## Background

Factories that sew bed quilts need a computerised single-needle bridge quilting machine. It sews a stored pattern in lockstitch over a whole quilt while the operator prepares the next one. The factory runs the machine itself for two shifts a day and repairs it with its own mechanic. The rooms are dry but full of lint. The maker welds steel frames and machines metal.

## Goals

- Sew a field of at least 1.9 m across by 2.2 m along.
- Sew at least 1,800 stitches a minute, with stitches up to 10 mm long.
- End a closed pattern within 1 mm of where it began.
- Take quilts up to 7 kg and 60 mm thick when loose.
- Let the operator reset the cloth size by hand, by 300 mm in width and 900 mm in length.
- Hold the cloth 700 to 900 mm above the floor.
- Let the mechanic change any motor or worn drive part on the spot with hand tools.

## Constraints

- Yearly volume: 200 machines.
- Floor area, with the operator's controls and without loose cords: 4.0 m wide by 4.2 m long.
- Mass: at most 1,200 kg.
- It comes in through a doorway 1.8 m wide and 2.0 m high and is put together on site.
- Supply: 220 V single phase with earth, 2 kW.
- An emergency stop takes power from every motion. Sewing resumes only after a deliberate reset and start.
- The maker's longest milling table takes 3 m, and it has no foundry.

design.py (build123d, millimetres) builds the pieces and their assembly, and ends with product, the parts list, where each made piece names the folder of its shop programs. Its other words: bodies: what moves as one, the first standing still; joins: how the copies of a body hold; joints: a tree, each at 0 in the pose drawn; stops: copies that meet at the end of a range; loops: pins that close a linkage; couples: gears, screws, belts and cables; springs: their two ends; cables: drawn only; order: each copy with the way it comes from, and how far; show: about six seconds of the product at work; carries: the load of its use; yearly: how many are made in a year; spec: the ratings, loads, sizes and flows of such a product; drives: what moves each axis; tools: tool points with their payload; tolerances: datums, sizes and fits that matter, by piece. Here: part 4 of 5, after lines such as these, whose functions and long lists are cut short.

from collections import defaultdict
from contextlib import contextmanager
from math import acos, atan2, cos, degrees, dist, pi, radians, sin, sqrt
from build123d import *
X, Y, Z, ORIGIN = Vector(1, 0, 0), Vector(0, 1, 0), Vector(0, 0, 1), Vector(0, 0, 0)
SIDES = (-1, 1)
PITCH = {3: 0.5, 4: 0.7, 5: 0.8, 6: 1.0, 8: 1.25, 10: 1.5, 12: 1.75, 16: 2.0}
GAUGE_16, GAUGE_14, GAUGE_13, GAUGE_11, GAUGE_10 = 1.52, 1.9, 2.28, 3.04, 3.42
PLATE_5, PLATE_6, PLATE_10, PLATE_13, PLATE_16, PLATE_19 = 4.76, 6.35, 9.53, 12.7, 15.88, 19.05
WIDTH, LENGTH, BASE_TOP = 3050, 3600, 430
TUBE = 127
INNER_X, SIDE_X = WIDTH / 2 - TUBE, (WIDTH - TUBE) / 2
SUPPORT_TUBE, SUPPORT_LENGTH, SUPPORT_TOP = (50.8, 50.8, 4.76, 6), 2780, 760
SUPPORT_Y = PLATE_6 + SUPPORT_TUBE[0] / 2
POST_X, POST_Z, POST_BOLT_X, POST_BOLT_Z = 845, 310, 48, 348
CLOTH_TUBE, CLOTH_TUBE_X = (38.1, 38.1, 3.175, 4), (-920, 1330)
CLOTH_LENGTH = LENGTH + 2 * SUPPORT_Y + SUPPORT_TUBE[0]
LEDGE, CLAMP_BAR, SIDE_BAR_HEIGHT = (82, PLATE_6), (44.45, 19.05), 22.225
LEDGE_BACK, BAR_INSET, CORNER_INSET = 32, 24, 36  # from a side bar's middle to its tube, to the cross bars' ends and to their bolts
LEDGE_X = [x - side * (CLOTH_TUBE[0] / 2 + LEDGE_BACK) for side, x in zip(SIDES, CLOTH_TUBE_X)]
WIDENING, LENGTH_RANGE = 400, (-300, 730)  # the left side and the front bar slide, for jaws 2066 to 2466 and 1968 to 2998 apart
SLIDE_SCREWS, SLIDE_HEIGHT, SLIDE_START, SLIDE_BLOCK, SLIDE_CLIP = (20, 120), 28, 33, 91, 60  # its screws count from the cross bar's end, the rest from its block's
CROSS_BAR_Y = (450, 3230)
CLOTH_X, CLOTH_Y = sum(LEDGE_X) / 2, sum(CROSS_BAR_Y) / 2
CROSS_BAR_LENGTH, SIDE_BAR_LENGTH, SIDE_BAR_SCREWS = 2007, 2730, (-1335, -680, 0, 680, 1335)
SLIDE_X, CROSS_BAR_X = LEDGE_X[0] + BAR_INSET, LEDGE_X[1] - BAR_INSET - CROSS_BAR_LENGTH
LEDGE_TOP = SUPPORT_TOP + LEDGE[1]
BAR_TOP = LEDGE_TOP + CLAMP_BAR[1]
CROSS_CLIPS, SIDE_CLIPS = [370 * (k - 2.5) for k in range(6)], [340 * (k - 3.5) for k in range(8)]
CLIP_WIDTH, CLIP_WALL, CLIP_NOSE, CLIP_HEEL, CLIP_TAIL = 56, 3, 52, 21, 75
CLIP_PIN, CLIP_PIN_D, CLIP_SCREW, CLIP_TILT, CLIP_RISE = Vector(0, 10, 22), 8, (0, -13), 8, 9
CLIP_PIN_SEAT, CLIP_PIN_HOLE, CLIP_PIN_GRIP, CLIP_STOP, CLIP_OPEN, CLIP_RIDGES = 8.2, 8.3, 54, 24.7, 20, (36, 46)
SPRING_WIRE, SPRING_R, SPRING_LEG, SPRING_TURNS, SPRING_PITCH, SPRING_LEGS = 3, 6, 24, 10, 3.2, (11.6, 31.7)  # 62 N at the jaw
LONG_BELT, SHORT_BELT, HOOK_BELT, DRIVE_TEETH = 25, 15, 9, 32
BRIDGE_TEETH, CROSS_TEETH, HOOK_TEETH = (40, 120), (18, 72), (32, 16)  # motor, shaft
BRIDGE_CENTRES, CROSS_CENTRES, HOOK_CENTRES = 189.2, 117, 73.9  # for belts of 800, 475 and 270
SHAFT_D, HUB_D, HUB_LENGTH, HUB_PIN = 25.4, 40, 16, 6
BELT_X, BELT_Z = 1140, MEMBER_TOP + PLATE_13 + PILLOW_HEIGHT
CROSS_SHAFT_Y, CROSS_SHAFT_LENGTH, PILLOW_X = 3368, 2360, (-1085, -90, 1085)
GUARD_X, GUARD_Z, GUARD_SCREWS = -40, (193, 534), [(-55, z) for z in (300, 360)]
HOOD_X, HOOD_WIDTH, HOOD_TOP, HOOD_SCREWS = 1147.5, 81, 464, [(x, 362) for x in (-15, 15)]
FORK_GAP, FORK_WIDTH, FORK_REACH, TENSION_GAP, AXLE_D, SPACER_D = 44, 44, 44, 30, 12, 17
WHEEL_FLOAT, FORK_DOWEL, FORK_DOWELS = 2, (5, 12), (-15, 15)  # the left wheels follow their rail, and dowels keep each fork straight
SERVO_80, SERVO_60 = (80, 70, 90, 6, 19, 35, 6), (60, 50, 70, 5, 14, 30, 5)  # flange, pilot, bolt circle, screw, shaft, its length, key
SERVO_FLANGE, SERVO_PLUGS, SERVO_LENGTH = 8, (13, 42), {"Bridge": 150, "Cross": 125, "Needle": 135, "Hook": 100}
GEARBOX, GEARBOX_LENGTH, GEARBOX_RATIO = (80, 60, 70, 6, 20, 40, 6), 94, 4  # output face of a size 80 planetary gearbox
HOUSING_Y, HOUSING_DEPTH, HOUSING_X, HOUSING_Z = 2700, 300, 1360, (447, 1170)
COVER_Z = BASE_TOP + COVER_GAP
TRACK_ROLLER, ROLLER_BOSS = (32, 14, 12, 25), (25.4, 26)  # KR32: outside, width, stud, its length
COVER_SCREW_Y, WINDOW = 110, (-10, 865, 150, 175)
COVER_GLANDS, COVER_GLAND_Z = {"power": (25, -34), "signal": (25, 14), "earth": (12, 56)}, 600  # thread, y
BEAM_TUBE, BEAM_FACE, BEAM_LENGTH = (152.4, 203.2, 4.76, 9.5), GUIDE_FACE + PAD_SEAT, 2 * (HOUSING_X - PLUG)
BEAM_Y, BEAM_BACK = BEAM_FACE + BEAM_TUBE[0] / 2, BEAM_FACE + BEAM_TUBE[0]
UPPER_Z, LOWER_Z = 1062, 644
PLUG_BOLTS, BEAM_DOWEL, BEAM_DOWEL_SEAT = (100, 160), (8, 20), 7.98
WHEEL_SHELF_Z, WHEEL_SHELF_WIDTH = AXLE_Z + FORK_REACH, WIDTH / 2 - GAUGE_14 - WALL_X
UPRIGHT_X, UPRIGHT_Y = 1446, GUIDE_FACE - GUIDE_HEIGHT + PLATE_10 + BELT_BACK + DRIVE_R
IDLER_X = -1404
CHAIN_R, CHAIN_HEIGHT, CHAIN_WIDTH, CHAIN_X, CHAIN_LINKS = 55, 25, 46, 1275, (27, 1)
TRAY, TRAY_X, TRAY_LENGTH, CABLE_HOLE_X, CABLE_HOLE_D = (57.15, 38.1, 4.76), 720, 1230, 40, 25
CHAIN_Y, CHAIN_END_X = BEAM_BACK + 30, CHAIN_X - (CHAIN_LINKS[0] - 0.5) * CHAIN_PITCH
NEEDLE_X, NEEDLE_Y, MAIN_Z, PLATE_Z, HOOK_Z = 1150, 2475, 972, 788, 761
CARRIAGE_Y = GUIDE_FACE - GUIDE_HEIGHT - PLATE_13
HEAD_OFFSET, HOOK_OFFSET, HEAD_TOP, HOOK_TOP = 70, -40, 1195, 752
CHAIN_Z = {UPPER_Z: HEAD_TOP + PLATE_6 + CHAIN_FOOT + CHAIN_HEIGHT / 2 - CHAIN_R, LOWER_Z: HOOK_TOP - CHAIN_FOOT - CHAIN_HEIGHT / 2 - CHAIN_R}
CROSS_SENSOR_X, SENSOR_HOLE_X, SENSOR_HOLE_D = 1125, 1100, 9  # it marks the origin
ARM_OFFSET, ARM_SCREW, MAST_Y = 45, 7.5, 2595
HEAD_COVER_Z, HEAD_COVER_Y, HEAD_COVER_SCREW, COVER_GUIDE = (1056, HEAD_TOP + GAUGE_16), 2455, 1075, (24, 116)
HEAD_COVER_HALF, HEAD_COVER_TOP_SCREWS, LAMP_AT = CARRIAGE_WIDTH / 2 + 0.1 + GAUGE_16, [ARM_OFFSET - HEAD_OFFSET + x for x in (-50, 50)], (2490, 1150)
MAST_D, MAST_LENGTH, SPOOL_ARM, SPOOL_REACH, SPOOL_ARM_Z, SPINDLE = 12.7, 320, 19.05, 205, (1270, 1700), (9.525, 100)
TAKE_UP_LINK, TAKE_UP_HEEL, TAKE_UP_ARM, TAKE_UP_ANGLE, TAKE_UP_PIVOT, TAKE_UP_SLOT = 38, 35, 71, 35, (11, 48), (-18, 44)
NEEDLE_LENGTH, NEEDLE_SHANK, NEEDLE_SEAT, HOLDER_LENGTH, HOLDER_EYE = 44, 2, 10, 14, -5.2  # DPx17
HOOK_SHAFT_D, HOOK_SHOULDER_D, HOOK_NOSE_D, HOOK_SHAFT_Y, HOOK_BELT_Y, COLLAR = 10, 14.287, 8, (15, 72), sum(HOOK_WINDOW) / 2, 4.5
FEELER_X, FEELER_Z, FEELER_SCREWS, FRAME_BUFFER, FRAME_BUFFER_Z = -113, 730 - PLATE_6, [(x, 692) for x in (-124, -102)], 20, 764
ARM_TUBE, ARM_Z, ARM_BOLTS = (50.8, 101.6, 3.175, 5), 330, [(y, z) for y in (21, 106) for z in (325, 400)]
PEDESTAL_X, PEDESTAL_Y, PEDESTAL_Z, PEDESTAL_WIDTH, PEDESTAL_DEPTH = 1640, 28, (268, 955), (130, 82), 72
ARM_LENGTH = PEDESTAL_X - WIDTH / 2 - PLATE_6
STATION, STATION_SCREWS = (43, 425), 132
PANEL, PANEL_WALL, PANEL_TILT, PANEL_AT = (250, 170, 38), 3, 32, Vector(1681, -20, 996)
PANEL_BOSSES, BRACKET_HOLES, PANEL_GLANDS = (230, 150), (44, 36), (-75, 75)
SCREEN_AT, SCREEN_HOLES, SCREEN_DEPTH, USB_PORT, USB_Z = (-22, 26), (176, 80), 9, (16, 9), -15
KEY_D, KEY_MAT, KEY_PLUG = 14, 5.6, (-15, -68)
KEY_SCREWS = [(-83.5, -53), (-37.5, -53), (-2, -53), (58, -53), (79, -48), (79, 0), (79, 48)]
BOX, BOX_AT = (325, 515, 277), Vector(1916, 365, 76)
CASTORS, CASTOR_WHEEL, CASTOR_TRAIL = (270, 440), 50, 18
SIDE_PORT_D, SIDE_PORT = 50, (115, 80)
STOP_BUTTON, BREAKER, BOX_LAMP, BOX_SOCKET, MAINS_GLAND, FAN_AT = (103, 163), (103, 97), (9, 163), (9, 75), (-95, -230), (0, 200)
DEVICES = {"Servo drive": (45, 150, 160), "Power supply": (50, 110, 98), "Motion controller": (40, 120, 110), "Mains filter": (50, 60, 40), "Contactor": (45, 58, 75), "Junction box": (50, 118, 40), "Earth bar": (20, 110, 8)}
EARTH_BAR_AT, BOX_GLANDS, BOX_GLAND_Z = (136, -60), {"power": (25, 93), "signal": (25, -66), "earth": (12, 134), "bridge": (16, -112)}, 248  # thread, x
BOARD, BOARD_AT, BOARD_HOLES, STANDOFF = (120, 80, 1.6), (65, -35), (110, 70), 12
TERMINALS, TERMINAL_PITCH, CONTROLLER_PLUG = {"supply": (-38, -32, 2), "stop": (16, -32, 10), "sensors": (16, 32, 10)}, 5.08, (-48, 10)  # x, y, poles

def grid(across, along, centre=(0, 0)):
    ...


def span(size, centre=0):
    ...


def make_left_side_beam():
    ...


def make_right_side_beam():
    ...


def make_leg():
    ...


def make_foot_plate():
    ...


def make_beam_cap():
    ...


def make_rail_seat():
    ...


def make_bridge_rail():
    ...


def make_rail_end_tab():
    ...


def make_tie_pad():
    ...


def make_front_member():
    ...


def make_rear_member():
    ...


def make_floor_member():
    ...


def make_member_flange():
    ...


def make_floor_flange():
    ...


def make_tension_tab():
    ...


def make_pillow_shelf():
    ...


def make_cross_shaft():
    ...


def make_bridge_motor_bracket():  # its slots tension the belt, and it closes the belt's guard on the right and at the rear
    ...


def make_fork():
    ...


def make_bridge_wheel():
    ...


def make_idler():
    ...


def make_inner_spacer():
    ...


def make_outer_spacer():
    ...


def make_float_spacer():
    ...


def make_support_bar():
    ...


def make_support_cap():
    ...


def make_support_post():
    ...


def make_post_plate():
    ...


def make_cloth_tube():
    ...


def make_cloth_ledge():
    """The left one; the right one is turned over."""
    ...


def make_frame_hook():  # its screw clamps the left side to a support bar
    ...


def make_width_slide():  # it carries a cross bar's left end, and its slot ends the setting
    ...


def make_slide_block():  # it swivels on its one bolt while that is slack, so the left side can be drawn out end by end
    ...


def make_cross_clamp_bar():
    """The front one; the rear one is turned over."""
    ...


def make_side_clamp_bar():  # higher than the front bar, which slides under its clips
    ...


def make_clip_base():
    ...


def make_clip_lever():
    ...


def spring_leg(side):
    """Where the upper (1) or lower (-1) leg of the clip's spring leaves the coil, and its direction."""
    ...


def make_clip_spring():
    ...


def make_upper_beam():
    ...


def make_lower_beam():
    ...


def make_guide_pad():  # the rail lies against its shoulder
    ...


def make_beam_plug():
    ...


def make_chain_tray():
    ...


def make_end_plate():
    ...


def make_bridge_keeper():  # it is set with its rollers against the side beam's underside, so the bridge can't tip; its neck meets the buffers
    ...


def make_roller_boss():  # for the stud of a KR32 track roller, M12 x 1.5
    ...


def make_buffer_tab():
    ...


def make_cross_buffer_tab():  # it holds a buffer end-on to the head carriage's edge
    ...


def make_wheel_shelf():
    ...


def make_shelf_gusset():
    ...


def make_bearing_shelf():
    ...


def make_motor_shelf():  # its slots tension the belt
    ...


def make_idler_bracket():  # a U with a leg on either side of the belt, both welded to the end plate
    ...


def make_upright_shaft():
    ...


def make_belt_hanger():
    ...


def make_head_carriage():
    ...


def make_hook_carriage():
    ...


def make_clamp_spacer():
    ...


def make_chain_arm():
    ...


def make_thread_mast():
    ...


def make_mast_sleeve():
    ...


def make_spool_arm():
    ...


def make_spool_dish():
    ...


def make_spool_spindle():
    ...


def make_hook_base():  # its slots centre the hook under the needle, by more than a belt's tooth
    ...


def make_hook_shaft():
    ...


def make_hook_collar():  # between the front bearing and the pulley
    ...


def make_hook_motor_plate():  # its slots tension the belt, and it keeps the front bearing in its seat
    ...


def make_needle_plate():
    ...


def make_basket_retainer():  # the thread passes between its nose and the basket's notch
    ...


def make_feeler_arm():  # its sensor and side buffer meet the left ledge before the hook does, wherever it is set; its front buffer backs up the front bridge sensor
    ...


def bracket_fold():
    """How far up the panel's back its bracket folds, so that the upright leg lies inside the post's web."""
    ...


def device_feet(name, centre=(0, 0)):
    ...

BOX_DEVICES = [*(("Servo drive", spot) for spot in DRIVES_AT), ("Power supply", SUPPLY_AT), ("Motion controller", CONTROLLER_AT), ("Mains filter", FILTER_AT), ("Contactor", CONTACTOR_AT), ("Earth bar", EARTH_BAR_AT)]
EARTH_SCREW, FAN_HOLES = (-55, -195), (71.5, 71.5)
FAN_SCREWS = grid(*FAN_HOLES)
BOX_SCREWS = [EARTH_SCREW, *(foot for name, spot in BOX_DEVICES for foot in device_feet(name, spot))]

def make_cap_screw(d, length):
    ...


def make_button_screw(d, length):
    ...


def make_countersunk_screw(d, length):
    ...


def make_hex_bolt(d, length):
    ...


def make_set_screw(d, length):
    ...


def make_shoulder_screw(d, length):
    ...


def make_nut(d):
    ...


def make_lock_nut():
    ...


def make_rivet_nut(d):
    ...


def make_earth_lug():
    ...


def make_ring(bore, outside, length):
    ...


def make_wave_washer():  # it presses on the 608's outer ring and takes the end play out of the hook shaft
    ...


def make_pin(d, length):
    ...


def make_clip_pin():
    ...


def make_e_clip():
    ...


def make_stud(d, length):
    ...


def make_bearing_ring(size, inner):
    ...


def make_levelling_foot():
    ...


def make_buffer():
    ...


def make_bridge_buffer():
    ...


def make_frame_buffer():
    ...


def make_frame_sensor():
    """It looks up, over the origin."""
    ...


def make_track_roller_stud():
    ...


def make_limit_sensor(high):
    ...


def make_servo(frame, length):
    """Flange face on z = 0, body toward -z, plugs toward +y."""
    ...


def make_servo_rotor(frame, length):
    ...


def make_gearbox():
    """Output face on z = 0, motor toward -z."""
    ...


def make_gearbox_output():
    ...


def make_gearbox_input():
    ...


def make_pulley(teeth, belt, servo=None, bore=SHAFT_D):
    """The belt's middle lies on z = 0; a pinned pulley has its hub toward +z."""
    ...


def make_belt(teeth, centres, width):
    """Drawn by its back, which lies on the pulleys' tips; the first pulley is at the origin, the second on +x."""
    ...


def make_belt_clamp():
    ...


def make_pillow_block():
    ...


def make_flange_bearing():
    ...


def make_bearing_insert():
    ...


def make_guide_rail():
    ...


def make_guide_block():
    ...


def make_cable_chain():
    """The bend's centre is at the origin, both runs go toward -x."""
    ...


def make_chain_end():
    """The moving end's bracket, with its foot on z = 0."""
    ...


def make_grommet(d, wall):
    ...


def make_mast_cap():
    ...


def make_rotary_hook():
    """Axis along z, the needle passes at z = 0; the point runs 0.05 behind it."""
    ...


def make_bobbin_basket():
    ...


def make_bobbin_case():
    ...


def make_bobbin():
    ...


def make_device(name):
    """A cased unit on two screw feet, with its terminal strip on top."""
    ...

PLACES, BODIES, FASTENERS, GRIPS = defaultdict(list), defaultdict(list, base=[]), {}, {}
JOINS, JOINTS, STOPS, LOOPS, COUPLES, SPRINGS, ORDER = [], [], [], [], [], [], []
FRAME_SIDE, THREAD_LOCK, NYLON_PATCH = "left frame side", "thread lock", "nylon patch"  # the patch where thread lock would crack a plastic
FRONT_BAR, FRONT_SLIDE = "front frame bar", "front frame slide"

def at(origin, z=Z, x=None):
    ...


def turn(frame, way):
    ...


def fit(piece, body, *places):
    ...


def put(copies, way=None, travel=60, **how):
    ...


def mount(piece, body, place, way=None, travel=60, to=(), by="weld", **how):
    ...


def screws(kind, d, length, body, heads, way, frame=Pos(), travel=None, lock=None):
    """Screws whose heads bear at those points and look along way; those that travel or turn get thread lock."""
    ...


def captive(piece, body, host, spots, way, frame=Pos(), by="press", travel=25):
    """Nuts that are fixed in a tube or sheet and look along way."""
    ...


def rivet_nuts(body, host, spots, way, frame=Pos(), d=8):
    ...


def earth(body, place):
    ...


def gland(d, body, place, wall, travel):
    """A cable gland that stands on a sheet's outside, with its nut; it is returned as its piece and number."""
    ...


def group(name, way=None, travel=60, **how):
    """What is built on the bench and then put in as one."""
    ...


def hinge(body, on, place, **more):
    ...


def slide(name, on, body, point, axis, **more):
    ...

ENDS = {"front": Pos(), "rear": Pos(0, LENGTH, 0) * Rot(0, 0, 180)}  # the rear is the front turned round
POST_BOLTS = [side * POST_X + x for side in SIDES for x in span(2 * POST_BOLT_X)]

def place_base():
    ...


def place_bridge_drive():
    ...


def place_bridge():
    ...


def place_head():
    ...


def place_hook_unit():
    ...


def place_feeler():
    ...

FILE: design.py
def place_clip(on, seat):
    body, across = f"clip {len(PLACES['Clip base']) + 1}", turn(seat, X)
    pivot = seat * Pos(CLIP_PIN)
    base = mount("Clip base", on, seat, Z, 40)
    screws("Button screw", 5, 16, on, [(*CLIP_SCREW, CLIP_WALL)], Z, seat, 30)
    spring = mount("Clip spring", on, pivot, Z, 30)
    lever = mount("Clip lever", body, pivot * Rot(-CLIP_TILT, 0, 0), Z, 25)
    pin = pivot * at((-CLIP_PIN_GRIP / 2, 0, 0), X, -Y)
    mount("Clip pin", on, pin, path=[across * -58, Z * 40])
    mount("Clip pin retainer", on, pin * Pos(0, 0, CLIP_PIN_GRIP + 0.03), turn(seat, Y), 15)
    hinge(body, on, pivot * at(ORIGIN, X), range=[0, CLIP_OPEN])
    STOPS.append({"joint": body, "at": CLIP_OPEN, "between": [lever, base]})
    tips = [(pivot * Pos(start + way * SPRING_LEG)).position for start, way in map(spring_leg, SIDES)]
    SPRINGS.append({"copy": spring, "from": [on, tips[0]], "to": [body, tips[1]]})


def place_support(end):
    """The slots of the post plates set the cloth's height, and take up the 8 mm that the side tubes sag."""
    frame, z = ENDS[end], SUPPORT_TOP - SUPPORT_TUBE[1] / 2
    out = turn(frame, -Y)
    y = frame.position.Y + out.Y * SUPPORT_Y
    with group(end + " support", out, 80):
        bar = mount("Support bar", "base", Pos(0, y, z))
        for side in SIDES:
            mount("Support cap", "base", at((side * SUPPORT_LENGTH / 2, y, z), side * X), side * X, to=[bar])
            post = mount("Support post", "base", Pos(side * POST_X, y, POST_Z), -Z, to=[bar])
            mount("Post plate", "base", at((side * POST_X, frame.position.Y, POST_BOLT_Z + 4), out), -out, to=[post])
        rivet_nuts("base", bar, [(LEDGE_X[1], y, SUPPORT_TOP)], Z)
    screws("Hex bolt", 8, 25, "base", [(x, -PLATE_6, POST_BOLT_Z) for x in POST_BOLTS], -Y, frame, lock=THREAD_LOCK)


def corner_bolt(body, side, y):
    seat = Vector(LEDGE_X[side > 0] - side * CORNER_INSET, y, SUPPORT_TOP)
    mount("Washer M8", body, at(seat, -Z), -Z, 20)
    return screws("Hex bolt", 8, 25, body, [seat - Z * 1.6], -Z)[0]


def place_cross_bar(side, y, body, slide_body):
    """A cross bar with its clips, and the slide that lengthens it to the left side."""
    z, out = BAR_TOP - CLAMP_BAR[1] / 2, side * Y
    mount("Cross clamp bar", body, at((CLOTH_X, y, z), -side * Z), Z, 40)
    bolt = corner_bolt(body, 1, y)
    for x in CROSS_CLIPS:
        place_clip(body, at((CLOTH_X + x, y, BAR_TOP), Z, -side * X))
    with group(f"width slide {1 + (side > 0)}", path=[[0, side * 70, 0], [0, 0, 70]]):
        shoe = mount("Slide block", slide_body, at((SLIDE_X, y, z), -side * Z))
        mount("Width slide", slide_body, at((SLIDE_X, y + (side * (CLAMP_BAR[0] + PLATE_10) + PLATE_10) / 2, LEDGE_TOP), -Y), out, to=[shoe])
        place_clip(slide_body, at((SLIDE_X + SLIDE_CLIP, y, BAR_TOP), Z, -side * X))
    corner_bolt(slide_body, -1, y)
    seats = [Vector(CROSS_BAR_X + inset, y + side * (CLAMP_BAR[0] / 2 + PLATE_10), z) for inset in SLIDE_SCREWS]
    put(fit("Washer M6", body, *[at(seat, out) for seat in seats]), out, 20)
    return bolt, screws("Cap screw", 6, 25, body, [seat + out * 1.6 for seat in seats], out)


def place_cloth_frame():
    ends = span(LENGTH + 2 * SUPPORT_Y, LENGTH / 2)
    place_support("rear")
    for side, body, tube_x, x in zip(SIDES, (FRAME_SIDE, "base"), CLOTH_TUBE_X, LEDGE_X):
        with group(f"cloth tube {1 + (side > 0)}", path=[[0, -60, 0], [0, 0, 80], [0, -CLOTH_LENGTH - 50, 0]]):
            tube_copy = mount("Cloth tube", body, Pos(tube_x, LENGTH / 2, SUPPORT_TOP + CLOTH_TUBE[1] / 2))
            mount("Cloth ledge", body, at((x, LENGTH / 2, LEDGE_TOP if side > 0 else SUPPORT_TOP), -side * Z, -side * X), -side * X, to=[tube_copy])  # stitch welded
            for end, y in zip(SIDES, ends) if side < 0 else ():
                mount("Frame hook", body, at((tube_x + end * PLATE_16 / 2, y, SUPPORT_TOP), -end * X, -end * Y), -Z, to=[tube_copy])
    place_support("front")
    put(fit("Washer M8", "base", *[Pos(LEDGE_X[1], y, LEDGE_TOP) for y in ends]), Z)
    screws("Cap screw", 8, 25, "base", [(LEDGE_X[1], y, LEDGE_TOP + 1.6) for y in ends], Z)
    screws("Hex bolt", 8, 25, FRAME_SIDE, [(CLOTH_TUBE_X[0], y, SUPPORT_TOP - SUPPORT_TUBE[1] - 25) for y in ends], -Z)  # their tips bear under the support bars
    bolt, _ = place_cross_bar(-1, CROSS_BAR_Y[0], FRONT_BAR, FRONT_SLIDE)
    _, clamps = place_cross_bar(1, CROSS_BAR_Y[1], "base", FRAME_SIDE)
    for side, body, x in zip(SIDES, (FRAME_SIDE, "base"), LEDGE_X):
        place = at((x, CLOTH_Y, LEDGE_TOP + SIDE_BAR_HEIGHT / 2), Z, side * Y)
        mount("Side clamp bar", body, place, Z, 40)
        screws("Cap screw", 6, 30, body, [(along, 0, SIDE_BAR_HEIGHT / 2) for along in SIDE_BAR_SCREWS], Z, place)
        for along in SIDE_CLIPS:
            place_clip(body, place * Pos(along, 0, SIDE_BAR_HEIGHT / 2))
    # The width is set by hand with the screws of hooks, slides and left corners slack; the length with the two front corner bolts slack.
    slide("frame width", "base", FRAME_SIDE, (LEDGE_X[0], CLOTH_Y, SUPPORT_TOP), X, range=(-WIDENING, 0), holds_by=["Width slide-2", "Cross clamp bar-2"])
    slide("frame length", "base", FRONT_BAR, (CLOTH_X, CROSS_BAR_Y[0], LEDGE_TOP), Y, range=LENGTH_RANGE, holds_by=["Cross clamp bar-1", "Cloth ledge-2"])
    slide("front slide", FRONT_BAR, FRONT_SLIDE, (CROSS_BAR_X, CROSS_BAR_Y[0], LEDGE_TOP), X)
    LOOPS.append({"between": [FRAME_SIDE, FRONT_SLIDE], "at": (LEDGE_X[0] + CORNER_INSET, CROSS_BAR_Y[0], LEDGE_TOP - LEDGE[1] / 2), "axis": Z, "type": "slot", "along": Y})
    STOPS.extend({"joint": "frame width", "at": end, "between": ["Width slide-2", screw]} for end, screw in zip((0, -WIDENING), clamps))
    STOPS.extend({"joint": "frame length", "at": end, "between": [bolt, "Cloth ledge-2"]} for end in LENGTH_RANGE)


def place_covers():
    pane, pane_screws = at((WIDTH / 2, HOUSING_Y + WINDOW[0], WINDOW[1]), X), grid(WINDOW[2] + 16, WINDOW[3] + 16)
    for side, piece in zip(SIDES, ("Left cover", "Right cover")):
        with group(piece.lower(), Z, 750):
            cover = mount(piece, "bridge", at((side * WIDTH / 2, HOUSING_Y, COVER_Z), -side * X, -side * Y))
            if side > 0:
                captive("Clinch nut M4", "bridge", cover, [(*spot, -GAUGE_14) for spot in pane_screws], -Z, pane, travel=170)
                for name, (d, y) in COVER_GLANDS.items():
                    GRIPS["cover", name] = gland(d, "bridge", at((WIDTH / 2, HOUSING_Y + y, COVER_GLAND_Z), X), GAUGE_14, 170)
        screws("Button screw", 4, 8, "bridge", [(side * WIDTH / 2, y, WHEEL_SHELF_Z + PLATE_10 / 2) for y in span(2 * COVER_SCREW_Y, HOUSING_Y)], side * X)
        screws("Button screw", 4, 8, "bridge", [(side * (HOUSING_X + PLATE_10 / 2), y, HOUSING_Z[1]) for y in span(2 * COVER_SCREW_Y, HOUSING_Y)], Z)
    mount("Motor window", "bridge", pane, X)
    screws("Button screw", 4, 8, "bridge", [(*spot, 3) for spot in pane_screws], Z, pane, lock=NYLON_PATCH)
    centre = NEEDLE_X + HEAD_OFFSET
    with group("head cover with guide", path=[[0, -14, 0], [0, 0, 35], [0, -120, 0]]):
        cover = at((centre, HEAD_COVER_Y, HEAD_COVER_Z[0]), Y, -X)
        mount("Head cover", "head", cover)
        mount("Thread guide", "head", cover * at((*COVER_GUIDE, 0), -Z, -X), -Y)
        mount("Nut M4", "head", cover * Pos(*COVER_GUIDE, GAUGE_16), Y, 130)
        lamp = at((centre - HEAD_COVER_HALF, *LAMP_AT), -X, -Y)
        mount("Work lamp", "head", lamp, -X)
        mount("Nut M10", "head", lamp * at((0, 0, -GAUGE_16), -Z), X, 20)
    for side in SIDES:
        screws("Button screw", 4, 8, "head", [(centre + side * HEAD_COVER_HALF, CARRIAGE_Y + PLATE_13 / 2, HEAD_COVER_SCREW)], side * X, travel=9)
    screws("Button screw", 4, 8, "head", [(centre + x, CARRIAGE_Y + PLATE_13 / 2, HEAD_COVER_Z[1]) for x in HEAD_COVER_TOP_SCREWS], Z)
    mount("Belt guard", "base", at((GUARD_X, CROSS_SHAFT_Y, BELT_Z), X), -Y, 230)
    put(fit("Pulley hood", "base", *[at((side * HOOD_X, LENGTH - TUBE, HOOD_TOP), -Z) for side in SIDES]), Z, 120)
    heads = GUARD_SCREWS + [(side * HOOD_X + x, z) for side in SIDES for x, z in HOOD_SCREWS]
    screws("Button screw", 4, 8, "base", [(x, LENGTH - TUBE - GAUGE_16, z) for x, z in heads], -Y, lock=THREAD_LOCK)


PANEL_PLACE = Pos(PANEL_AT) * Rot(PANEL_TILT, 0, 0)


def place_panel():
    panel, up, back = PANEL_PLACE, turn(PANEL_PLACE, Z), -PANEL[2] - GAUGE_13
    station = at((PEDESTAL_X + STATION[0], PEDESTAL_Y, PEDESTAL_Z[0] + STATION[1]), -Y)
    with group("pedestal", X):
        arm = mount("Pedestal arm", "base", Pos(PEDESTAL_X - ARM_LENGTH / 2, TUBE / 2, ARM_Z))
        mount("Pedestal flange", "base", at((WIDTH / 2, 0, ARM_Z), X), -X, to=[arm])
        post = mount("Pedestal post", "base", at((PEDESTAL_X, PEDESTAL_Y, PEDESTAL_Z[0]), Y, -X), X, to=[arm])
        mount("Panel bracket", "base", panel * Pos(0, bracket_fold(), back - PLATE_5), Z, 90, to=[post])
        captive("Clinch nut M4", "base", post, [(0, y, -GAUGE_13) for y in span(STATION_SCREWS)], -Z, station, travel=80)
    screws("Cap screw", 8, 25, "base", [(WIDTH / 2 + PLATE_6, *spot) for spot in ARM_BOLTS], X)
    case = mount("Button station", "base", station, -Y)
    screws("Button screw", 4, 8, "base", [(0, y, 3) for y in span(STATION_SCREWS)], Z, station)
    mount("Cable gland", "base", station * at((0, -59, 16), -Y), -Z, 12)
    for piece, y in zip(("Stop button", "Start button"), span(62)):
        mount(piece, "base", station * Pos(0, y, 36), -Y, 40, to=[case], by="snap")
    mount("Panel back", "base", panel * Pos(0, 0, back), up)
    screws("Button screw", 4, 8, "base", [(*spot, -PANEL[2]) for spot in grid(*BRACKET_HOLES, (0, bracket_fold() - 40))], Z, panel)
    for side, x in zip(SIDES, PANEL_GLANDS):
        GRIPS["panel", side] = gland(12, "base", panel * at((x, -45, back), -Z), GAUGE_13, 60)
    board = -PANEL_WALL - KEY_MAT
    with group("panel front", up):
        mount("Panel shell", "base", panel)
        mount("Display", "base", panel * Pos(*SCREEN_AT, -SCREEN_DEPTH), -up)
        mount("Key mat", "base", panel * Pos(0, 0, board), -up)
        mount("Key board", "base", panel * Pos(0, 0, board - BOARD[2]), -up)
        heads = [(*spot, -SCREEN_DEPTH - 1.6) for spot in grid(*SCREEN_HOLES, SCREEN_AT)] + [(*spot, board - BOARD[2]) for spot in KEY_SCREWS]
        screws("Tapping screw", 2.9, 8, "base", heads, -Z, panel, 40)
    screws("Tapping screw", 2.9, 38, "base", [(*spot, back) for spot in grid(*PANEL_BOSSES)], -Z, panel)


def place_control_box():
    box, front = Pos(BOX_AT), -BOX[1] / 2
    with group("control box", X, 100):
        body = mount("Box body", "base", box)
        walls = [box * at((side * BOX[0] / 2, 0, 0), -side * X, -side * Y) for side in SIDES]
        sheets = [mount("Box side", "base", wall, turn(wall, -Z), to=[body]) for wall in walls]
        for wall, sheet in zip(walls, sheets):
            mount("Blanking grommet", "base", wall * Pos(*SIDE_PORT), turn(wall, -Z), 15, to=[sheet], by="snap")
        captive("Clinch nut M4", "base", body, BOX_SCREWS, -Z, box)
        for spot in grid(*CASTORS):
            put(fit("Castor fork", "base", box * Pos(*spot)) + fit("Castor wheel", "base", box * Pos(*spot)), -Z, 25)
            mount("Nut M10", "base", box * Pos(*spot, GAUGE_13), Z, 280)
        for spot in grid(*BOARD_HOLES, BOARD_AT):
            mount("Standoff", "base", box * Pos(*spot), -Z, 20, to=[body], by="press")
        mount("Interface board", "base", box * Pos(*BOARD_AT, STANDOFF), Z, 280)
        screws("Button screw", 3, 8, "base", [(*spot, STANDOFF + BOARD[2]) for spot in grid(*BOARD_HOLES, BOARD_AT)], Z, box)
        fan = box * at((FAN_AT[0], -front - GAUGE_13, FAN_AT[1]), -Y)
        captive("Clinch nut M4", "base", body, [(*spot, -GAUGE_13) for spot in FAN_SCREWS], -Z, fan)
        mount("Fan", "base", fan, -Y)
        screws("Cap screw", 4, 30, "base", [(*spot, 25) for spot in FAN_SCREWS], Z, fan, lock=THREAD_LOCK)
        gland(16, "base", box * at((*MAINS_GLAND, 0), -Z), GAUGE_13, 280)
        for name, (d, x) in BOX_GLANDS.items():
            GRIPS["box", name] = gland(d, "base", box * at((x, -front, BOX_GLAND_Z), Y), GAUGE_13, 20)
        breaker = box * at((BREAKER[0], front + GAUGE_13, BREAKER[1]), -Y)
        mount("Main breaker", "base", breaker, Y, 30)
        screws("Button screw", 4, 8, "base", [(0, y, GAUGE_13) for y in span(64)], Z, breaker)
        for name, spot in BOX_DEVICES:
            mount(name, "base", box * Pos(*spot, GAUGE_13), Z, 280)
            screws("Button screw", 4, 8, "base", [(*foot, GAUGE_13 + 2) for foot in device_feet(name, spot)], Z, box)
        earth("base", box * at((*EARTH_SCREW, GAUGE_13), Z, -X))
        for piece, (x, z) in (("Emergency stop button", STOP_BUTTON), ("Reset button", BOX_LAMP), ("Panel plug", BOX_SOCKET)):
            mount(piece, "base", box * at((x, front, z), -Y), -Y, 40, to=[body], by="snap")
    mount("Mains plug", "base", at((2040, 690, 18), -X), Z)


place_base()
place_bridge_drive()
place_bridge()
place_hook_unit()
place_feeler()
place_cloth_frame()
place_head()
place_covers()
place_panel()
place_control_box()
CONE_AT = Vector(NEEDLE_X + ARM_OFFSET - SPOOL_REACH, MAST_Y, SPOOL_ARM_Z[0] + SPOOL_ARM / 2 + GAUGE_16)
mount("Thread cone", "head", Pos(CONE_AT), Z, 120, to=["Spool dish-1"], by="rests")
mount("Quilt", "base", Pos(CLOTH_X, CLOTH_Y, BAR_TOP + CLIP_WALL), in_place="threaded")


# Cables

CABLES = []
POWER, ENCODER, SIGNAL, MAINS, EARTH, BOND = 7, 6, 4, 8, 3.4, 5  # diameters
GREEN_YELLOW = "#8fae24 plastic"
RIM_Z, BOX_FRONT, BOX_REAR = BOX_AT.Z + BOX[2], *span(BOX[1], BOX_AT.Y)


def cable(d, *runs, sweep=None, finish="black rubber"):
    """Each run is a body and its corners; the cable rounds a corner over sweep to either side."""
    corners, through = [(body, Vector(point)) for body, *points in runs for point in points], []
    for k, ((first, a), (second, b)) in enumerate(zip(corners, corners[1:])):
        way, length = (b - a).normalized(), (b - a).length
        cut = min(sweep or 5 * d, length / 2)
        for along in sorted({0 if k == 0 else cut, length if k == len(corners) - 2 else length - cut}):
            through.append([first if along <= length / 2 else second, a + way * along, way])
    CABLES.append({"d": d, "finish": finish, "through": through})


def plug(piece, k, point, way=Z, lead=40):
    """Two corners: where a cable meets copy k of that piece, and where it has come straight out."""
    place = PLACES[piece][k]
    return [(place * Pos(Vector(point) + way * out)).position for out in (0, lead)]


def terminal(name, along, k=0, lead=40):
    return plug(name, k, (0, along, DEVICES[name][2] + 10), lead=lead)


def earth_terminal(k, height):
    mouth, _ = terminal("Earth bar", 10 * k - 45)
    return [mouth, Vector(mouth.X, mouth.Y, height)]


def board_terminal(name, pin, lead=190):
    x, y, count = TERMINALS[name]
    out = 1 if y > 0 else -1
    mouth, corner = plug("Interface board", 0, (x - out * (pin - (count + 1) / 2) * TERMINAL_PITCH, y + 4 * out, BOARD[2] + 3), out * Y, 18)
    return [mouth, corner, corner + Z * lead]


def motor_plug(name, frame, d, lead=40):
    return plug(f"{name} servo motor", 0, (0, frame[0] / 2 + 12, SERVO_PLUGS[d == POWER] - SERVO_LENGTH[name]), Y, lead)


def jumper(d, start, end, *between):
    cable(d, ("base", *start, *between, *end[::-1]), sweep=40)


def wire_control_box():
    inlet = plug("Mains gland", 0, ORIGIN, -Z, 35)
    breaker = [plug("Main breaker", 0, (0, side * 40, -45), side * Y, 28) for side in SIDES]
    floor = [(x, y, MAINS / 2) for x, y in ((1880, -20), (1975, -300), (1890, -440), (1775, -370), (1790, -170), (1990, 10), (2140, 130), (2150, 520))]
    cable(MAINS, ("base", *breaker[0], inlet[1] + Z * 30 + X * 80, inlet[1] + Z * 30, (inlet[0].X, inlet[0].Y, MAINS / 2), *floor, *plug("Mains plug", 0, ORIGIN, -Z)[::-1]), sweep=120, finish="white plastic")
    jumper(POWER, breaker[1], terminal("Mains filter", -20, lead=90))
    jumper(POWER, terminal("Mains filter", 12, lead=75), terminal("Contactor", -18))
    jumper(ENCODER, terminal("Mains filter", 21, lead=105), terminal("Power supply", -42, lead=47))
    jumper(POWER, terminal("Contactor", 2, lead=130), terminal("Servo drive", -64, 3, 45))
    for k in range(4):
        if k:
            jumper(POWER, terminal("Servo drive", -55, k), terminal("Servo drive", -64, k - 1))
            jumper(3, terminal("Servo drive", -16, k, 25), terminal("Servo drive", -22, k - 1, 25))
        jumper(SIGNAL, terminal("Motion controller", 50 - 7 * k, lead=105), terminal("Servo drive", -35, k, 55))
    jumper(SIGNAL, terminal("Power supply", 30, lead=42), terminal("Motion controller", 15, lead=30))
    jumper(SIGNAL, terminal("Power supply", 10, lead=55), board_terminal("supply", 1.5, 150))
    jumper(ENCODER, terminal("Motion controller", 0, lead=35), plug("Interface board", 0, (*CONTROLLER_PLUG, BOARD[2] + 3), lead=140))
    jumper(SIGNAL, plug("Emergency stop button", 0, (0, 0, -28), -Z, 70), board_terminal("stop", 1.5, 165))
    jumper(3, plug("Emergency stop button", 0, (0, 6, -28), -Z, 90), terminal("Servo drive", -22, 3, 30))
    jumper(3, plug("Emergency stop button", 0, (-6, 0, -28), -Z, 50), board_terminal("stop", 3.5, 150))
    jumper(3, terminal("Contactor", 11, lead=70), terminal("Motion controller", -39))
    jumper(SIGNAL, plug("Reset button", 0, (0, 0, -28), -Z, 70), board_terminal("stop", 5.5, 150))
    jumper(SIGNAL, terminal("Contactor", 19, lead=30), board_terminal("stop", 7.5, 100))
    jumper(3, plug("Fan", 0, (40, 0, 12), X, 100), board_terminal("stop", 9.5))
    jumper(ENCODER, plug("Panel plug", 0, (0, 0, -28), -Z, 28), terminal("Motion controller", -48), BOX_AT + Vector(-20, -195, 160))


def wire_earth():
    frame, junction, _, box = (plug("Earth lug", k, (16, 0, 2.6), X, 20) for k in range(4))
    ends = [plug("Mains gland", 0, ORIGIN, -Z, 150), [*box, box[1] + Z * 140], terminal("Mains filter", -6, lead=100), terminal("Power supply", -30, lead=60)]
    for k, end in enumerate(ends + [terminal("Servo drive", -45, drive, 30) for drive in range(4)]):
        cable(EARTH, ("base", *earth_terminal(k, end[-1].Z), *end[::-1]), sweep=30, finish=GREEN_YELLOW)
    cable(EARTH, ("base", *from_box(earth_terminal(8, RIM_Z), EARTH, -60)[:-1], (frame[1].X, frame[1].Y, EARTH / 2), *frame[::-1]), finish=GREEN_YELLOW)
    start = terminal("Junction box", -52, lead=18)
    cable(EARTH, ("bridge", *start, (start[1].X, junction[1].Y, junction[1].Z), *junction[::-1]), finish=GREEN_YELLOW)


def over_front_rim(x, d):
    return [(x - 60, 50, d / 2), (x, BOX_FRONT - 45, 110), (x, BOX_FRONT - 35, RIM_Z + 55)]


def wire_panel():
    jumper(3, plug("Key board", 0, (*KEY_PLUG, 0), -Z, 18), plug("Display", 0, (0, -41, -10), -Z, 10))
    glands = [plug(*GRIPS["panel", side], (0, 0, -26), Z, 36) for side in SIDES]
    sockets = [plug("Display", 0, (side * 20, -41, -6), side * X, 20) for side in SIDES]
    floor = ENCODER / 2
    cable(ENCODER, ("base", *sockets[0], *glands[0], (1598, -5, 880), (1610, -20, 735), (1650, -30, 540), (1760, -10, 300), (1750, 10, floor), (1840, -110, floor), (1930, -30, floor),
                    *plug("Panel plug", 0, (0, 0, 42))[::-1]), sweep=120)
    cable(ENCODER, ("base", *sockets[1], *glands[1], (1750, -5, 880), (1760, -10, 750), (1715, -20, 520), (1785, -10, 300), (1680, 0, floor), (1790, -130, floor), (2010, 20, floor),
                    (2125, 150, 110), (2130, 150, RIM_Z + 45), *terminal("Motion controller", -30, lead=170)[::-1]), sweep=120)
    cable(5, ("base", *plug("Button station", 0, (0, -42, 16), -Y, 90), (1790, -15, 380), (1765, 40, 2.5), (1860, -50, 2.5), *over_front_rim(2055, 5),
              *board_terminal("stop", 3.5, 290)[::-1]), sweep=120)


def from_box(start, d, lane):
    """Up from a terminal, over the rear rim and along the floor under the right side beam."""
    x = start[0].X + lane / 4
    return [*start[:-1], (start[-1].X, start[-1].Y, RIM_Z + 6 * d), (x, BOX_REAR + 10 * d, RIM_Z + 6 * d), (x, BOX_REAR + 14 * d, d / 2), (SIDE_X + lane, 1150 + lane, d / 2)]


def through_gland(wall, name):
    """Three corners in line, from inside to outside."""
    return [plug(*GRIPS[wall, name], (0, 0, z))[0] for z in (-70, 12, 110)]


def out_of_box(start, name, d, lane):
    """From a terminal through its gland in the rear wall, and along the floor under the right side beam."""
    way = through_gland("box", name)
    if (start[0] - way[0]).cross(Z).length > 50:
        way.insert(0, Vector(start[0].X, start[0].Y, way[0].Z))
    return [start[0], *way, (way[-1].X, way[-1].Y + 40, d / 2), (SIDE_X + lane, 1150 + lane, d / 2)]


def trail(name, d, lane, start, end, **more):
    """The looms and the earth bond are tied together and trail after the bridge, gripped by a gland at each end."""
    slack = [(x + lane, y, d / 2) for x, y in ((1360, 1850), (1510, 2120), (1300, 2560), (1400, 3180), (1690, 3050))]
    cable(d, ("base", *out_of_box(start, name, d, lane), slack[0]), ("bridge", *slack[1:], *through_gland("cover", name)[::-1], *end[::-1]), sweep=250, **more)


def wire_base():
    for k, d in enumerate((POWER, ENCODER)):
        end = motor_plug("Bridge", SERVO_80, d, 60 + 12 * k)
        start, lane = terminal("Servo drive", 55 - 25 * k), -190 - 12 * k
        way = from_box(start, d, lane) if k else out_of_box(start, "bridge", d, lane)
        cable(d, ("base", *way, (SIDE_X + lane, end[1].Y, d / 2), (end[1].X, end[1].Y, d / 2), *end[::-1]), sweep=70)
        end = plug("Bridge limit sensor", k, (-9, 0, 6), -X, 30)
        cable(SIGNAL, ("base", *from_box(board_terminal("sensors", 3 + k), SIGNAL, -160 - 10 * k), *([(SIDE_X - 170, end[1].Y, SIGNAL / 2)] if k else []),
                       (end[1].X, end[1].Y, SIGNAL / 2), *end[::-1]), sweep=70)
    for name, d, lane, start, along in (("power", 14, -9, terminal("Servo drive", 60, 3), -30), ("signal", 12, 9, terminal("Motion controller", -12), -14)):
        end = terminal("Junction box", along, lead=72 + lane)
        trail(name, d, lane, start, [*end, (end[1].X, end[1].Y, 740)])
    lug = plug("Earth lug", 2, (16, 0, 2.6), X, 50)
    trail("earth", BOND, 20, earth_terminal(9, RIM_Z), lug, finish=GREEN_YELLOW)
    jumper(SIGNAL, board_terminal("sensors", 6, 150), terminal("Motion controller", -12))
    jumper(3, board_terminal("sensors", 8, 90), board_terminal("stop", 3.5, 90))
    for k in (1, 2):
        jumper(POWER, terminal("Servo drive", 55, k, 50), terminal("Servo drive", 48, 3, 50))
    for k in (1, 2, 3):
        jumper(ENCODER, terminal("Servo drive", 5, k, 75), terminal("Motion controller", -12, lead=125))


def into_beam(level, along, lane):
    """From the junction box through the right end plate into a beam."""
    start = terminal("Junction box", along, lead=32)
    return [*start, (start[1].X, start[1].Y - 30, level + 40), (1420, BEAM_Y + 25 + lane, level - 20), (1280, BEAM_Y + 25 + lane, level - 20)]


def through_chain(level, body, along, lane, rise=0):
    y, (low, high) = CHAIN_Y - 1.5 * lane, span(2 * CHAIN_R, CHAIN_Z[level])
    fixed = [(CABLE_HOLE_X + lane, BEAM_Y + 25 + lane, low + rise), (CABLE_HOLE_X + lane, y, low + rise), (CHAIN_END_X, y, low)]
    bend = [(CHAIN_X + 1.08 * CHAIN_R * sin(a), y, CHAIN_Z[level] - 1.08 * CHAIN_R * cos(a)) for a in (pi / 8 * k for k in (1, 3, 5, 7))]
    return ("bridge", *into_beam(level, along, lane), *fixed, *bend), (body, (NEEDLE_X - 6 + 1.5 * lane, y, high))


def to_hook(d, along, lane, x, *rest):
    """Through the lower chain, then over the beam and the carriage's edge beside the chain arm."""
    turning, z = NEEDLE_X - 31 + 1.5 * lane, HOOK_TOP + 3.7
    over = [(turning, BEAM_BACK + 12, z), (turning, BEAM_BACK - 45, z), (NEEDLE_X + x, BEAM_FACE + 30, z), (NEEDLE_X + x, CARRIAGE_Y + 3 * d, z), (NEEDLE_X + x, CARRIAGE_Y - 3 * d, z)]
    cable(d, *through_chain(LOWER_Z, "hook carriage", along, lane), ("hook carriage", *over, *rest))


def to_head(d, along, lane, *rest, rise=0):
    """Through the upper chain, then past the mast and down through the cover's notch."""
    x, y, z = NEEDLE_X + ARM_OFFSET + 1.5 * lane, NEEDLE_Y + 52 + 1.5 * lane, CHAIN_Z[UPPER_Z] + CHAIN_R
    cable(d, *through_chain(UPPER_Z, "head", along, lane, rise), ("head", (NEEDLE_X - 6 + 1.5 * lane, MAST_Y, z), (x, y, z), (x, y, 1090 + 8 * rise), *rest))


def wire_bridge():
    for k, (d, lane) in enumerate(((POWER, -6), (ENCODER, 1))):
        cable(d, ("bridge", *terminal("Junction box", 9 * k - 2, lead=45), *motor_plug("Cross", SERVO_60, d, 58 - 30 * k)[::-1]))
        end, y = motor_plug("Hook", SERVO_60, d, 44 + 10 * k), CARRIAGE_Y - 3 * d
        to_hook(d, 8 * k - 50, lane, 19.7 + 7 * k, (end[1].X, y, HOOK_TOP - 15), (end[1].X, y, end[1].Z), *end[::-1])
        end, y = motor_plug("Needle", SERVO_80, d, 50), NEEDLE_Y + 55 + 1.5 * lane
        to_head(d, 18 + 9 * k, lane, (1305, y, 1090), (1305, y, 1032), (1365, y, 1032), (1400, y - 15, end[1].Z), *end[::-1])
    end, z = plug("Frame sensor", 0, (0, 48, 3), Y, 18), FEELER_Z + PLATE_6 + 3
    to_hook(SIGNAL, 42, 7, 13, (NEEDLE_X + 13, CARRIAGE_Y - 12, z), (NEEDLE_X + FEELER_X, CARRIAGE_Y - 12, z), (NEEDLE_X + FEELER_X, NEEDLE_Y - 12, z), *end[::-1])
    end = plug("Thread break sensor", 0, (-10, 0, 6), -X, 28)
    to_head(3, 35, 7, (end[1].X, NEEDLE_Y + 50, 1075), (end[1].X, NEEDLE_Y, 1040), (end[1].X, end[1].Y, 980), *end[::-1])
    to_head(3, -22, 5, *plug("Work lamp", 0, (0, 0, -12), -Z, 30)[::-1], rise=5)
    end = plug("Limit sensor", 0, (-9, 0, 15), -X, 16)
    cable(SIGNAL, ("bridge", *into_beam(UPPER_Z, 49, -17), (end[1].X, BEAM_Y + 8, UPPER_Z), *end[::-1]))


def lay_thread():
    eye = CONE_AT + Z * (SPOOL_ARM_Z[1] - SPOOL_ARM_Z[0])
    guides = [plug("Thread guide", k, (0, 8, 12), -Y, 16) for k in range(3)]
    discs_at, wheel_at = (plug(piece, 0, (0, 0, z))[0] for piece, z in (("Thread tensioner", 9), ("Thread break sensor", 16.5)))
    take_up = plug("Take-up lever", 0, (TAKE_UP_ARM * cos(radians(TAKE_UP_ANGLE)), TAKE_UP_ARM * sin(radians(TAKE_UP_ANGLE)), -2), Z, PLATE_6 + 4)
    cable(0.4, ("head", CONE_AT + Vector(0, -31, 95), eye - Z * 30, eye + Z * 2, eye + Vector(0, -14, 2), *guides[2], *guides[0], discs_at + Vector(13, 0, 0), discs_at + Vector(9, 0, -14),
                wheel_at + Vector(-7, 0, -8), wheel_at + Vector(-7, 0, 6)), ("take-up lever", *take_up), ("head", *guides[1]),
          ("needle bar", *plug("Needle holder", 0, (0, HOLDER_EYE, 5), -Z, 8), *plug("Needle", 0, (0, -3, 4.2 - NEEDLE_LENGTH), Y, 10)), finish="#d6d36a plastic")


wire_control_box()
wire_earth()
wire_panel()
wire_base()
wire_bridge()
lay_thread()


STEEL, SHEET, C45, FREE_STEEL = "mild steel S235", "steel DC01", "steel C45", "free-cutting steel 11SMnPb30"
ALUMINIUM, STAINLESS = "aluminium 6061-T6", "stainless steel 304"
PLANETARY = "planetary gearbox size 80, 4:1, 50 N m, for an 80 mm servo flange"
GREEN, DARK_GREEN, WHITE, BLUE, BLACK, BLACKENED = "#12902a paint", "#0d4a1c paint", "#ebebee paint", "#1c5f9c paint", "#1a1b1e paint", "blackened steel"


def made(folder, material, finish):
    return {"folder": folder, "material": material, "finish": finish}


def bought(name, material=None, finish=None, grams=None, **more):
    return {key: value for key, value in dict(bought=name, material=material, finish=finish, grams=grams, **more).items() if value}


def male(d, start, end, pitch=None):
    return {"male": True, "d": d, "pitch": pitch or PITCH[d], "from": (0, 0, start), "to": (0, 0, end)}


def female(d, start, end, pitch=None):
    return {"male": False, "d": d, "pitch": pitch or PITCH[d], "from": start, "to": end}


def copies(piece, name):
    return [place * piece for place in PLACES[name]]


if __name__ == "__main__":
    assembly = Compound(children=[
        *copies(make_left_side_beam(), "Left side beam"),  # Left side beam
        *copies(make_rail_seat(), "Rail seat"),  # Rail seat
        *copies(make_bridge_rail(), "Bridge rail"),  # Bridge rail
        *copies(make_leg(), "Leg"),  # Leg
        *copies(make_rivet_nut(10), "Rivet nut M10"),  # Rivet nut M10
        *copies(make_foot_plate(), "Foot plate"),  # Foot plate
        *copies(make_beam_cap(), "Beam cap"),  # Beam cap
        *copies(make_rail_end_tab(), "Rail end tab"),  # Rail end tab
        *copies(make_buffer_tab(), "Buffer tab"),  # Buffer tab
        *copies(make_bridge_buffer(), "Bridge buffer"),  # Bridge buffer
        *copies(make_tie_pad(), "Tie pad"),  # Tie pad
        *copies(make_stud(10, 35), "Tie stud"),  # Tie stud
        *copies(make_levelling_foot(), "Levelling foot"),  # Levelling foot
        *copies(make_front_member(), "Front member"),  # Front member
        *copies(make_member_flange(), "Member flange"),  # Member flange
        *copies(make_rivet_nut(8), "Rivet nut M8"),  # Rivet nut M8
        *copies(make_tension_tab(), "Tension tab"),  # Tension tab
        *copies(make_floor_member(), "Floor member"),  # Floor member
        *copies(make_floor_flange(), "Floor flange"),  # Floor flange
        *copies(make_rear_member(), "Rear member"),  # Rear member
        *copies(make_pillow_shelf(), "Pillow shelf"),  # Pillow shelf
        *copies(make_hex_bolt(10, 30), "Hex bolt M10x30, thread lock"),  # Hex bolt M10x30, thread lock
        *copies(make_right_side_beam(), "Right side beam"),  # Right side beam
        *copies(make_earth_lug(), "Earth lug"),  # Earth lug
        *copies(make_button_screw(4, 8), "Button screw M4x8"),  # Button screw M4x8
        *copies(make_bridge_motor_bracket(), "Bridge motor bracket"),  # Bridge motor bracket
        *copies(make_gearbox(), "Bridge gearbox"),  # Bridge gearbox
        *copies(make_gearbox_input(), "Bridge gearbox input"),  # Bridge gearbox input
        *copies(make_gearbox_output(), "Bridge gearbox output"),  # Bridge gearbox output
        *copies(make_servo(SERVO_80, SERVO_LENGTH["Bridge"]), "Bridge servo motor"),  # Bridge servo motor
        *copies(make_servo_rotor(SERVO_80, SERVO_LENGTH["Bridge"]), "Bridge servo rotor"),  # Bridge servo rotor
        *copies(make_cap_screw(6, 16), "Cap screw M6x16, thread lock"),  # Cap screw M6x16, thread lock
        *copies(make_pulley(BRIDGE_TEETH[0], LONG_BELT, GEARBOX), "Bridge motor pulley"),  # Bridge motor pulley
        *copies(make_set_screw(4, 6), "Set screw M4x6, thread lock"),  # Set screw M4x6, thread lock
        *copies(make_hex_bolt(8, 25), "Hex bolt M8x25, thread lock"),  # Hex bolt M8x25, thread lock
        *copies(make_cross_shaft(), "Cross shaft"),  # Cross shaft
        *copies(make_pulley(BRIDGE_TEETH[1], LONG_BELT), "Bridge reduction pulley"),  # Bridge reduction pulley

        *copies(make_ring(3.6, HUB_PIN, HUB_D), "Spring pin"),  # Spring pin
        *copies(make_pillow_block(), "Pillow block"),  # Pillow block
        *copies(make_bearing_insert(), "Pillow block insert"),  # Pillow block insert
        *copies(make_set_screw(6, 6), "Set screw M6x6, thread lock"),  # Set screw M6x6, thread lock
        *copies(make_pulley(DRIVE_TEETH, LONG_BELT), "Drive pulley"),  # Drive pulley
        *copies(make_hex_bolt(12, 30), "Hex bolt M12x30, thread lock"),  # Hex bolt M12x30, thread lock
        *copies(make_belt(BRIDGE_TEETH, BRIDGE_CENTRES, LONG_BELT), "Bridge reduction belt"),  # Bridge reduction belt
        *copies(make_fork(), "Fork"),  # Fork
        *copies(make_hex_bolt(10, 60), "Hex bolt M10x60"),  # Hex bolt M10x60
        *copies(make_nut(10), "Nut M10"),  # Nut M10
        *copies(make_ring(10.5, 20, 2), "Washer M10"),  # Washer M10
        *copies(make_idler(), "Idler"),  # Idler
        *copies(make_bearing_ring("6001", inner=False), "Bearing 6001 outer ring"),  # Bearing 6001 outer ring
        *copies(make_bearing_ring("6001", inner=True), "Bearing 6001 inner ring"),  # Bearing 6001 inner ring
        *copies(make_inner_spacer(), "Inner spacer"),  # Inner spacer
        *copies(make_outer_spacer(), "Outer spacer"),  # Outer spacer
        *copies(make_shoulder_screw(AXLE_D, 50), "Axle screw"),  # Axle screw
        *copies(make_lock_nut(), "Lock nut M10"),  # Lock nut M10
        *copies(make_end_plate(), "End plate"),  # End plate
        *copies(make_wheel_shelf(), "Wheel shelf"),  # Wheel shelf
        *copies(make_shelf_gusset(), "Shelf gusset"),  # Shelf gusset
        *copies(make_idler_bracket(), "Idler bracket"),  # Idler bracket
        *copies(make_bridge_wheel(), "Bridge wheel"),  # Bridge wheel
        *copies(make_float_spacer(), "Float spacer"),  # Float spacer
        *copies(make_hex_bolt(10, 60), "Hex bolt M10x60, thread lock"),  # Hex bolt M10x60, thread lock
        *copies(make_lower_beam(), "Lower beam"),  # Lower beam
        *copies(make_beam_plug(), "Lower beam plug"),  # Lower beam plug
        *copies(make_chain_tray(), "Lower beam tray"),  # Lower beam tray
        *copies(make_guide_pad(), "Lower beam pad"),  # Lower beam pad
        *copies(make_grommet(CABLE_HOLE_D, BEAM_TUBE[2]), "Beam grommet"),  # Beam grommet
        *copies(make_grommet(SENSOR_HOLE_D, BEAM_TUBE[2]), "Sensor grommet"),  # Sensor grommet
        *copies(make_guide_rail(), "Guide rail"),  # Guide rail
        *copies(make_cap_screw(4, 16), "Cap screw M4x16, thread lock"),  # Cap screw M4x16, thread lock
        *copies(make_guide_block(), "Guide block"),  # Guide block
        *copies(make_upper_beam(), "Upper beam"),  # Upper beam
        *copies(make_beam_plug(), "Upper beam plug"),  # Upper beam plug
        *copies(make_chain_tray(), "Upper beam tray"),  # Upper beam tray
        *copies(make_guide_pad(), "Upper beam pad"),  # Upper beam pad
        *copies(make_hex_bolt(10, 20), "Hex bolt M10x20, thread lock"),  # Hex bolt M10x20, thread lock
        *copies(make_pin(*BEAM_DOWEL), "Beam dowel"),  # Beam dowel
        *copies(make_pin(*FORK_DOWEL), "Fork dowel"),  # Fork dowel
        *copies(make_bearing_shelf(), "Bearing shelf"),  # Bearing shelf
        *copies(make_motor_shelf(), "Motor shelf"),  # Motor shelf
        *copies(make_servo(SERVO_60, SERVO_LENGTH["Cross"]), "Cross servo motor"),  # Cross servo motor
        *copies(make_servo_rotor(SERVO_60, SERVO_LENGTH["Cross"]), "Cross servo rotor"),  # Cross servo rotor
        *copies(make_cap_screw(5, 20), "Cap screw M5x20, thread lock"),  # Cap screw M5x20, thread lock
        *copies(make_nut(5), "Nut M5"),  # Nut M5
        *copies(make_pulley(CROSS_TEETH[0], SHORT_BELT, SERVO_60), "Cross motor pulley"),  # Cross motor pulley
        *copies(make_set_screw(4, 4), "Set screw M4x4, thread lock"),  # Set screw M4x4, thread lock
        *copies(make_upright_shaft(), "Upright shaft"),  # Upright shaft
        *copies(make_pulley(CROSS_TEETH[1], SHORT_BELT), "Cross reduction pulley"),  # Cross reduction pulley
        *copies(make_flange_bearing(), "Flange bearing"),  # Flange bearing
        *copies(make_bearing_insert(), "Flange bearing insert"),  # Flange bearing insert
        *copies(make_belt(CROSS_TEETH, CROSS_CENTRES, SHORT_BELT), "Cross reduction belt"),  # Cross reduction belt
        *copies(make_belt((DRIVE_TEETH, DRIVE_TEETH), UPRIGHT_X - IDLER_X, LONG_BELT), "Cross belt"),  # Cross belt
        *copies(make_cross_buffer_tab(), "Cross buffer tab"),  # Cross buffer tab
        *copies(make_buffer(), "Buffer"),  # Buffer
        *copies(make_bridge_keeper(), "Bridge keeper"),  # Bridge keeper
        *copies(make_roller_boss(), "Roller boss"),  # Roller boss
        *copies(make_track_roller_stud(), "Track roller stud"),  # Track roller stud
        *copies(make_ring(17, *TRACK_ROLLER[:2]), "Track roller"),  # Track roller
        *copies(make_limit_sensor(30), "Limit sensor"),  # Limit sensor
        *copies(make_button_screw(4, 8), "Button screw M4x8, thread lock"),  # Button screw M4x8, thread lock
        *copies(make_limit_sensor(11), "Bridge limit sensor"),  # Bridge limit sensor
        *copies(make_device("Junction box"), "Junction box"),  # Junction box
        *copies(make_button_screw(4, 8), "Button screw M4x8, nylon patch"),  # Button screw M4x8, nylon patch
        *copies(make_belt_clamp(), "Belt clamp"),  # Belt clamp
        *copies(make_clamp_spacer(), "Clamp spacer"),  # Clamp spacer
        *copies(make_hook_carriage(), "Hook carriage"),  # Hook carriage
        *copies(make_cap_screw(4, 12), "Cap screw M4x12, thread lock"),  # Cap screw M4x12, thread lock
        *copies(make_cap_screw(5, 30), "Cap screw M5x30, thread lock"),  # Cap screw M5x30, thread lock
        *copies(make_chain_arm(), "Chain arm"),  # Chain arm
        *copies(make_button_screw(5, 16), "Button screw M5x16, thread lock"),  # Button screw M5x16, thread lock
        *copies(make_cable_chain(), "Cable chain"),  # Cable chain
        *copies(make_chain_end(), "Chain end"),  # Chain end
        *copies(make_countersunk_screw(4, 12), "Countersunk screw M4x12, thread lock"),  # Countersunk screw M4x12, thread lock
        *copies(make_head_carriage(), "Head carriage"),  # Head carriage
        *copies(make_thread_mast(), "Thread mast"),  # Thread mast
        *copies(make_mast_sleeve(), "Mast sleeve"),  # Mast sleeve
        *copies(make_mast_cap(), "Mast cap"),  # Mast cap
        *copies(make_cap_screw(6, 20), "Cap screw M6x20, thread lock"),  # Cap screw M6x20, thread lock
        *copies(make_spool_arm(), "Spool arm"),  # Spool arm
        *copies(make_set_screw(6, 8), "Set screw M6x8, thread lock"),  # Set screw M6x8, thread lock
        *copies(make_spool_dish(), "Spool dish"),  # Spool dish
        *copies(make_spool_spindle(), "Spool spindle"),  # Spool spindle
        *copies(make_cap_screw(4, 30), "Cap screw M4x30, thread lock"),  # Cap screw M4x30, thread lock
        *copies(make_belt_hanger(), "Belt hanger"),  # Belt hanger
        *copies(make_cap_screw(8, 25), "Cap screw M8x25, thread lock"),  # Cap screw M8x25, thread lock
        *copies(make_belt((DRIVE_TEETH, DRIVE_TEETH), CROSS_SHAFT_Y - TENSION_GAP - FORK_REACH, LONG_BELT), "Bridge belt"),  # Bridge belt
        *copies(make_cap_screw(5, 16), "Cap screw M5x16, thread lock"),  # Cap screw M5x16, thread lock
        *copies(make_hook_base(), "Hook base"),  # Hook base
        *copies(make_bearing_ring("6000", inner=False), "Bearing 6000 outer ring"),  # Bearing 6000 outer ring
        *copies(make_bearing_ring("6000", inner=True), "Bearing 6000 inner ring"),  # Bearing 6000 inner ring
        *copies(make_hook_shaft(), "Hook shaft"),  # Hook shaft
        *copies(make_hook_collar(), "Hook collar"),  # Hook collar
        *copies(make_bearing_ring("608", inner=False), "Bearing 608 outer ring"),  # Bearing 608 outer ring
        *copies(make_bearing_ring("608", inner=True), "Bearing 608 inner ring"),  # Bearing 608 inner ring
        *copies(make_wave_washer(), "Wave washer"),  # Wave washer
        *copies(make_rotary_hook(), "Rotary hook"),  # Rotary hook
        *copies(make_bobbin_basket(), "Bobbin basket"),  # Bobbin basket
        *copies(make_set_screw(4, 5), "Set screw M4x5, thread lock"),  # Set screw M4x5, thread lock
        *copies(make_basket_retainer(), "Basket retainer"),  # Basket retainer
        *copies(make_button_screw(3, 8), "Button screw M3x8, thread lock"),  # Button screw M3x8, thread lock
        *copies(make_needle_plate(), "Needle plate"),  # Needle plate
        *copies(make_countersunk_screw(3, 8), "Countersunk screw M3x8, thread lock"),  # Countersunk screw M3x8, thread lock
        *copies(make_bobbin(), "Bobbin"),  # Bobbin
        *copies(make_bobbin_case(), "Bobbin case"),  # Bobbin case
        *copies(make_hook_motor_plate(), "Hook motor plate"),  # Hook motor plate
        *copies(make_servo(SERVO_60, SERVO_LENGTH["Hook"]), "Hook servo motor"),  # Hook servo motor
        *copies(make_servo_rotor(SERVO_60, SERVO_LENGTH["Hook"]), "Hook servo rotor"),  # Hook servo rotor
        *copies(make_pulley(HOOK_TEETH[0], HOOK_BELT, SERVO_60), "Hook motor pulley"),  # Hook motor pulley
        *copies(make_pulley(HOOK_TEETH[1], HOOK_BELT, bore=HOOK_SHAFT_D), "Hook pulley"),  # Hook pulley
        *copies(make_belt(HOOK_TEETH, HOOK_CENTRES, HOOK_BELT), "Hook belt"),  # Hook belt
        *copies(make_feeler_arm(), "Feeler arm"),  # Feeler arm
        *copies(make_frame_buffer(), "Frame buffer"),  # Frame buffer
        *copies(make_frame_sensor(), "Frame sensor"),  # Frame sensor
        *copies(make_cap_screw(4, 16), "Cap screw M4x16, nylon patch"),  # Cap screw M4x16, nylon patch
        *copies(make_support_bar(), "Support bar"),  # Support bar
        *copies(make_support_cap(), "Support cap"),  # Support cap
        *copies(make_support_post(), "Support post"),  # Support post
        *copies(make_post_plate(), "Post plate"),  # Post plate
        *copies(make_cloth_tube(), "Cloth tube"),  # Cloth tube
        *copies(make_cloth_ledge(), "Cloth ledge"),  # Cloth ledge
        *copies(make_frame_hook(), "Frame hook"),  # Frame hook
        *copies(make_width_slide(), "Width slide"),  # Width slide
        *copies(make_slide_block(), "Slide block"),  # Slide block
        *copies(make_ring(8.4, 16, 1.6), "Washer M8"),  # Washer M8
        *copies(make_cap_screw(8, 25), "Cap screw M8x25"),  # Cap screw M8x25
        *copies(make_hex_bolt(8, 25), "Hex bolt M8x25"),  # Hex bolt M8x25
        *copies(make_cross_clamp_bar(), "Cross clamp bar"),  # Cross clamp bar
        *copies(make_cap_screw(6, 25), "Cap screw M6x25"),  # Cap screw M6x25
        *copies(make_ring(6.4, 12, 1.6), "Washer M6"),  # Washer M6
        *copies(make_clip_base(), "Clip base"),  # Clip base
        *copies(make_button_screw(5, 16), "Button screw M5x16"),  # Button screw M5x16
        *copies(make_clip_spring(), "Clip spring"),  # Clip spring
        *copies(make_clip_lever(), "Clip lever"),  # Clip lever
        *copies(make_clip_pin(), "Clip pin"),  # Clip pin
        *copies(make_e_clip(), "Clip pin retainer"),  # Clip pin retainer
        *copies(make_side_clamp_bar(), "Side clamp bar"),  # Side clamp bar
        *copies(make_cap_screw(6, 30), "Cap screw M6x30"),  # Cap screw M6x30
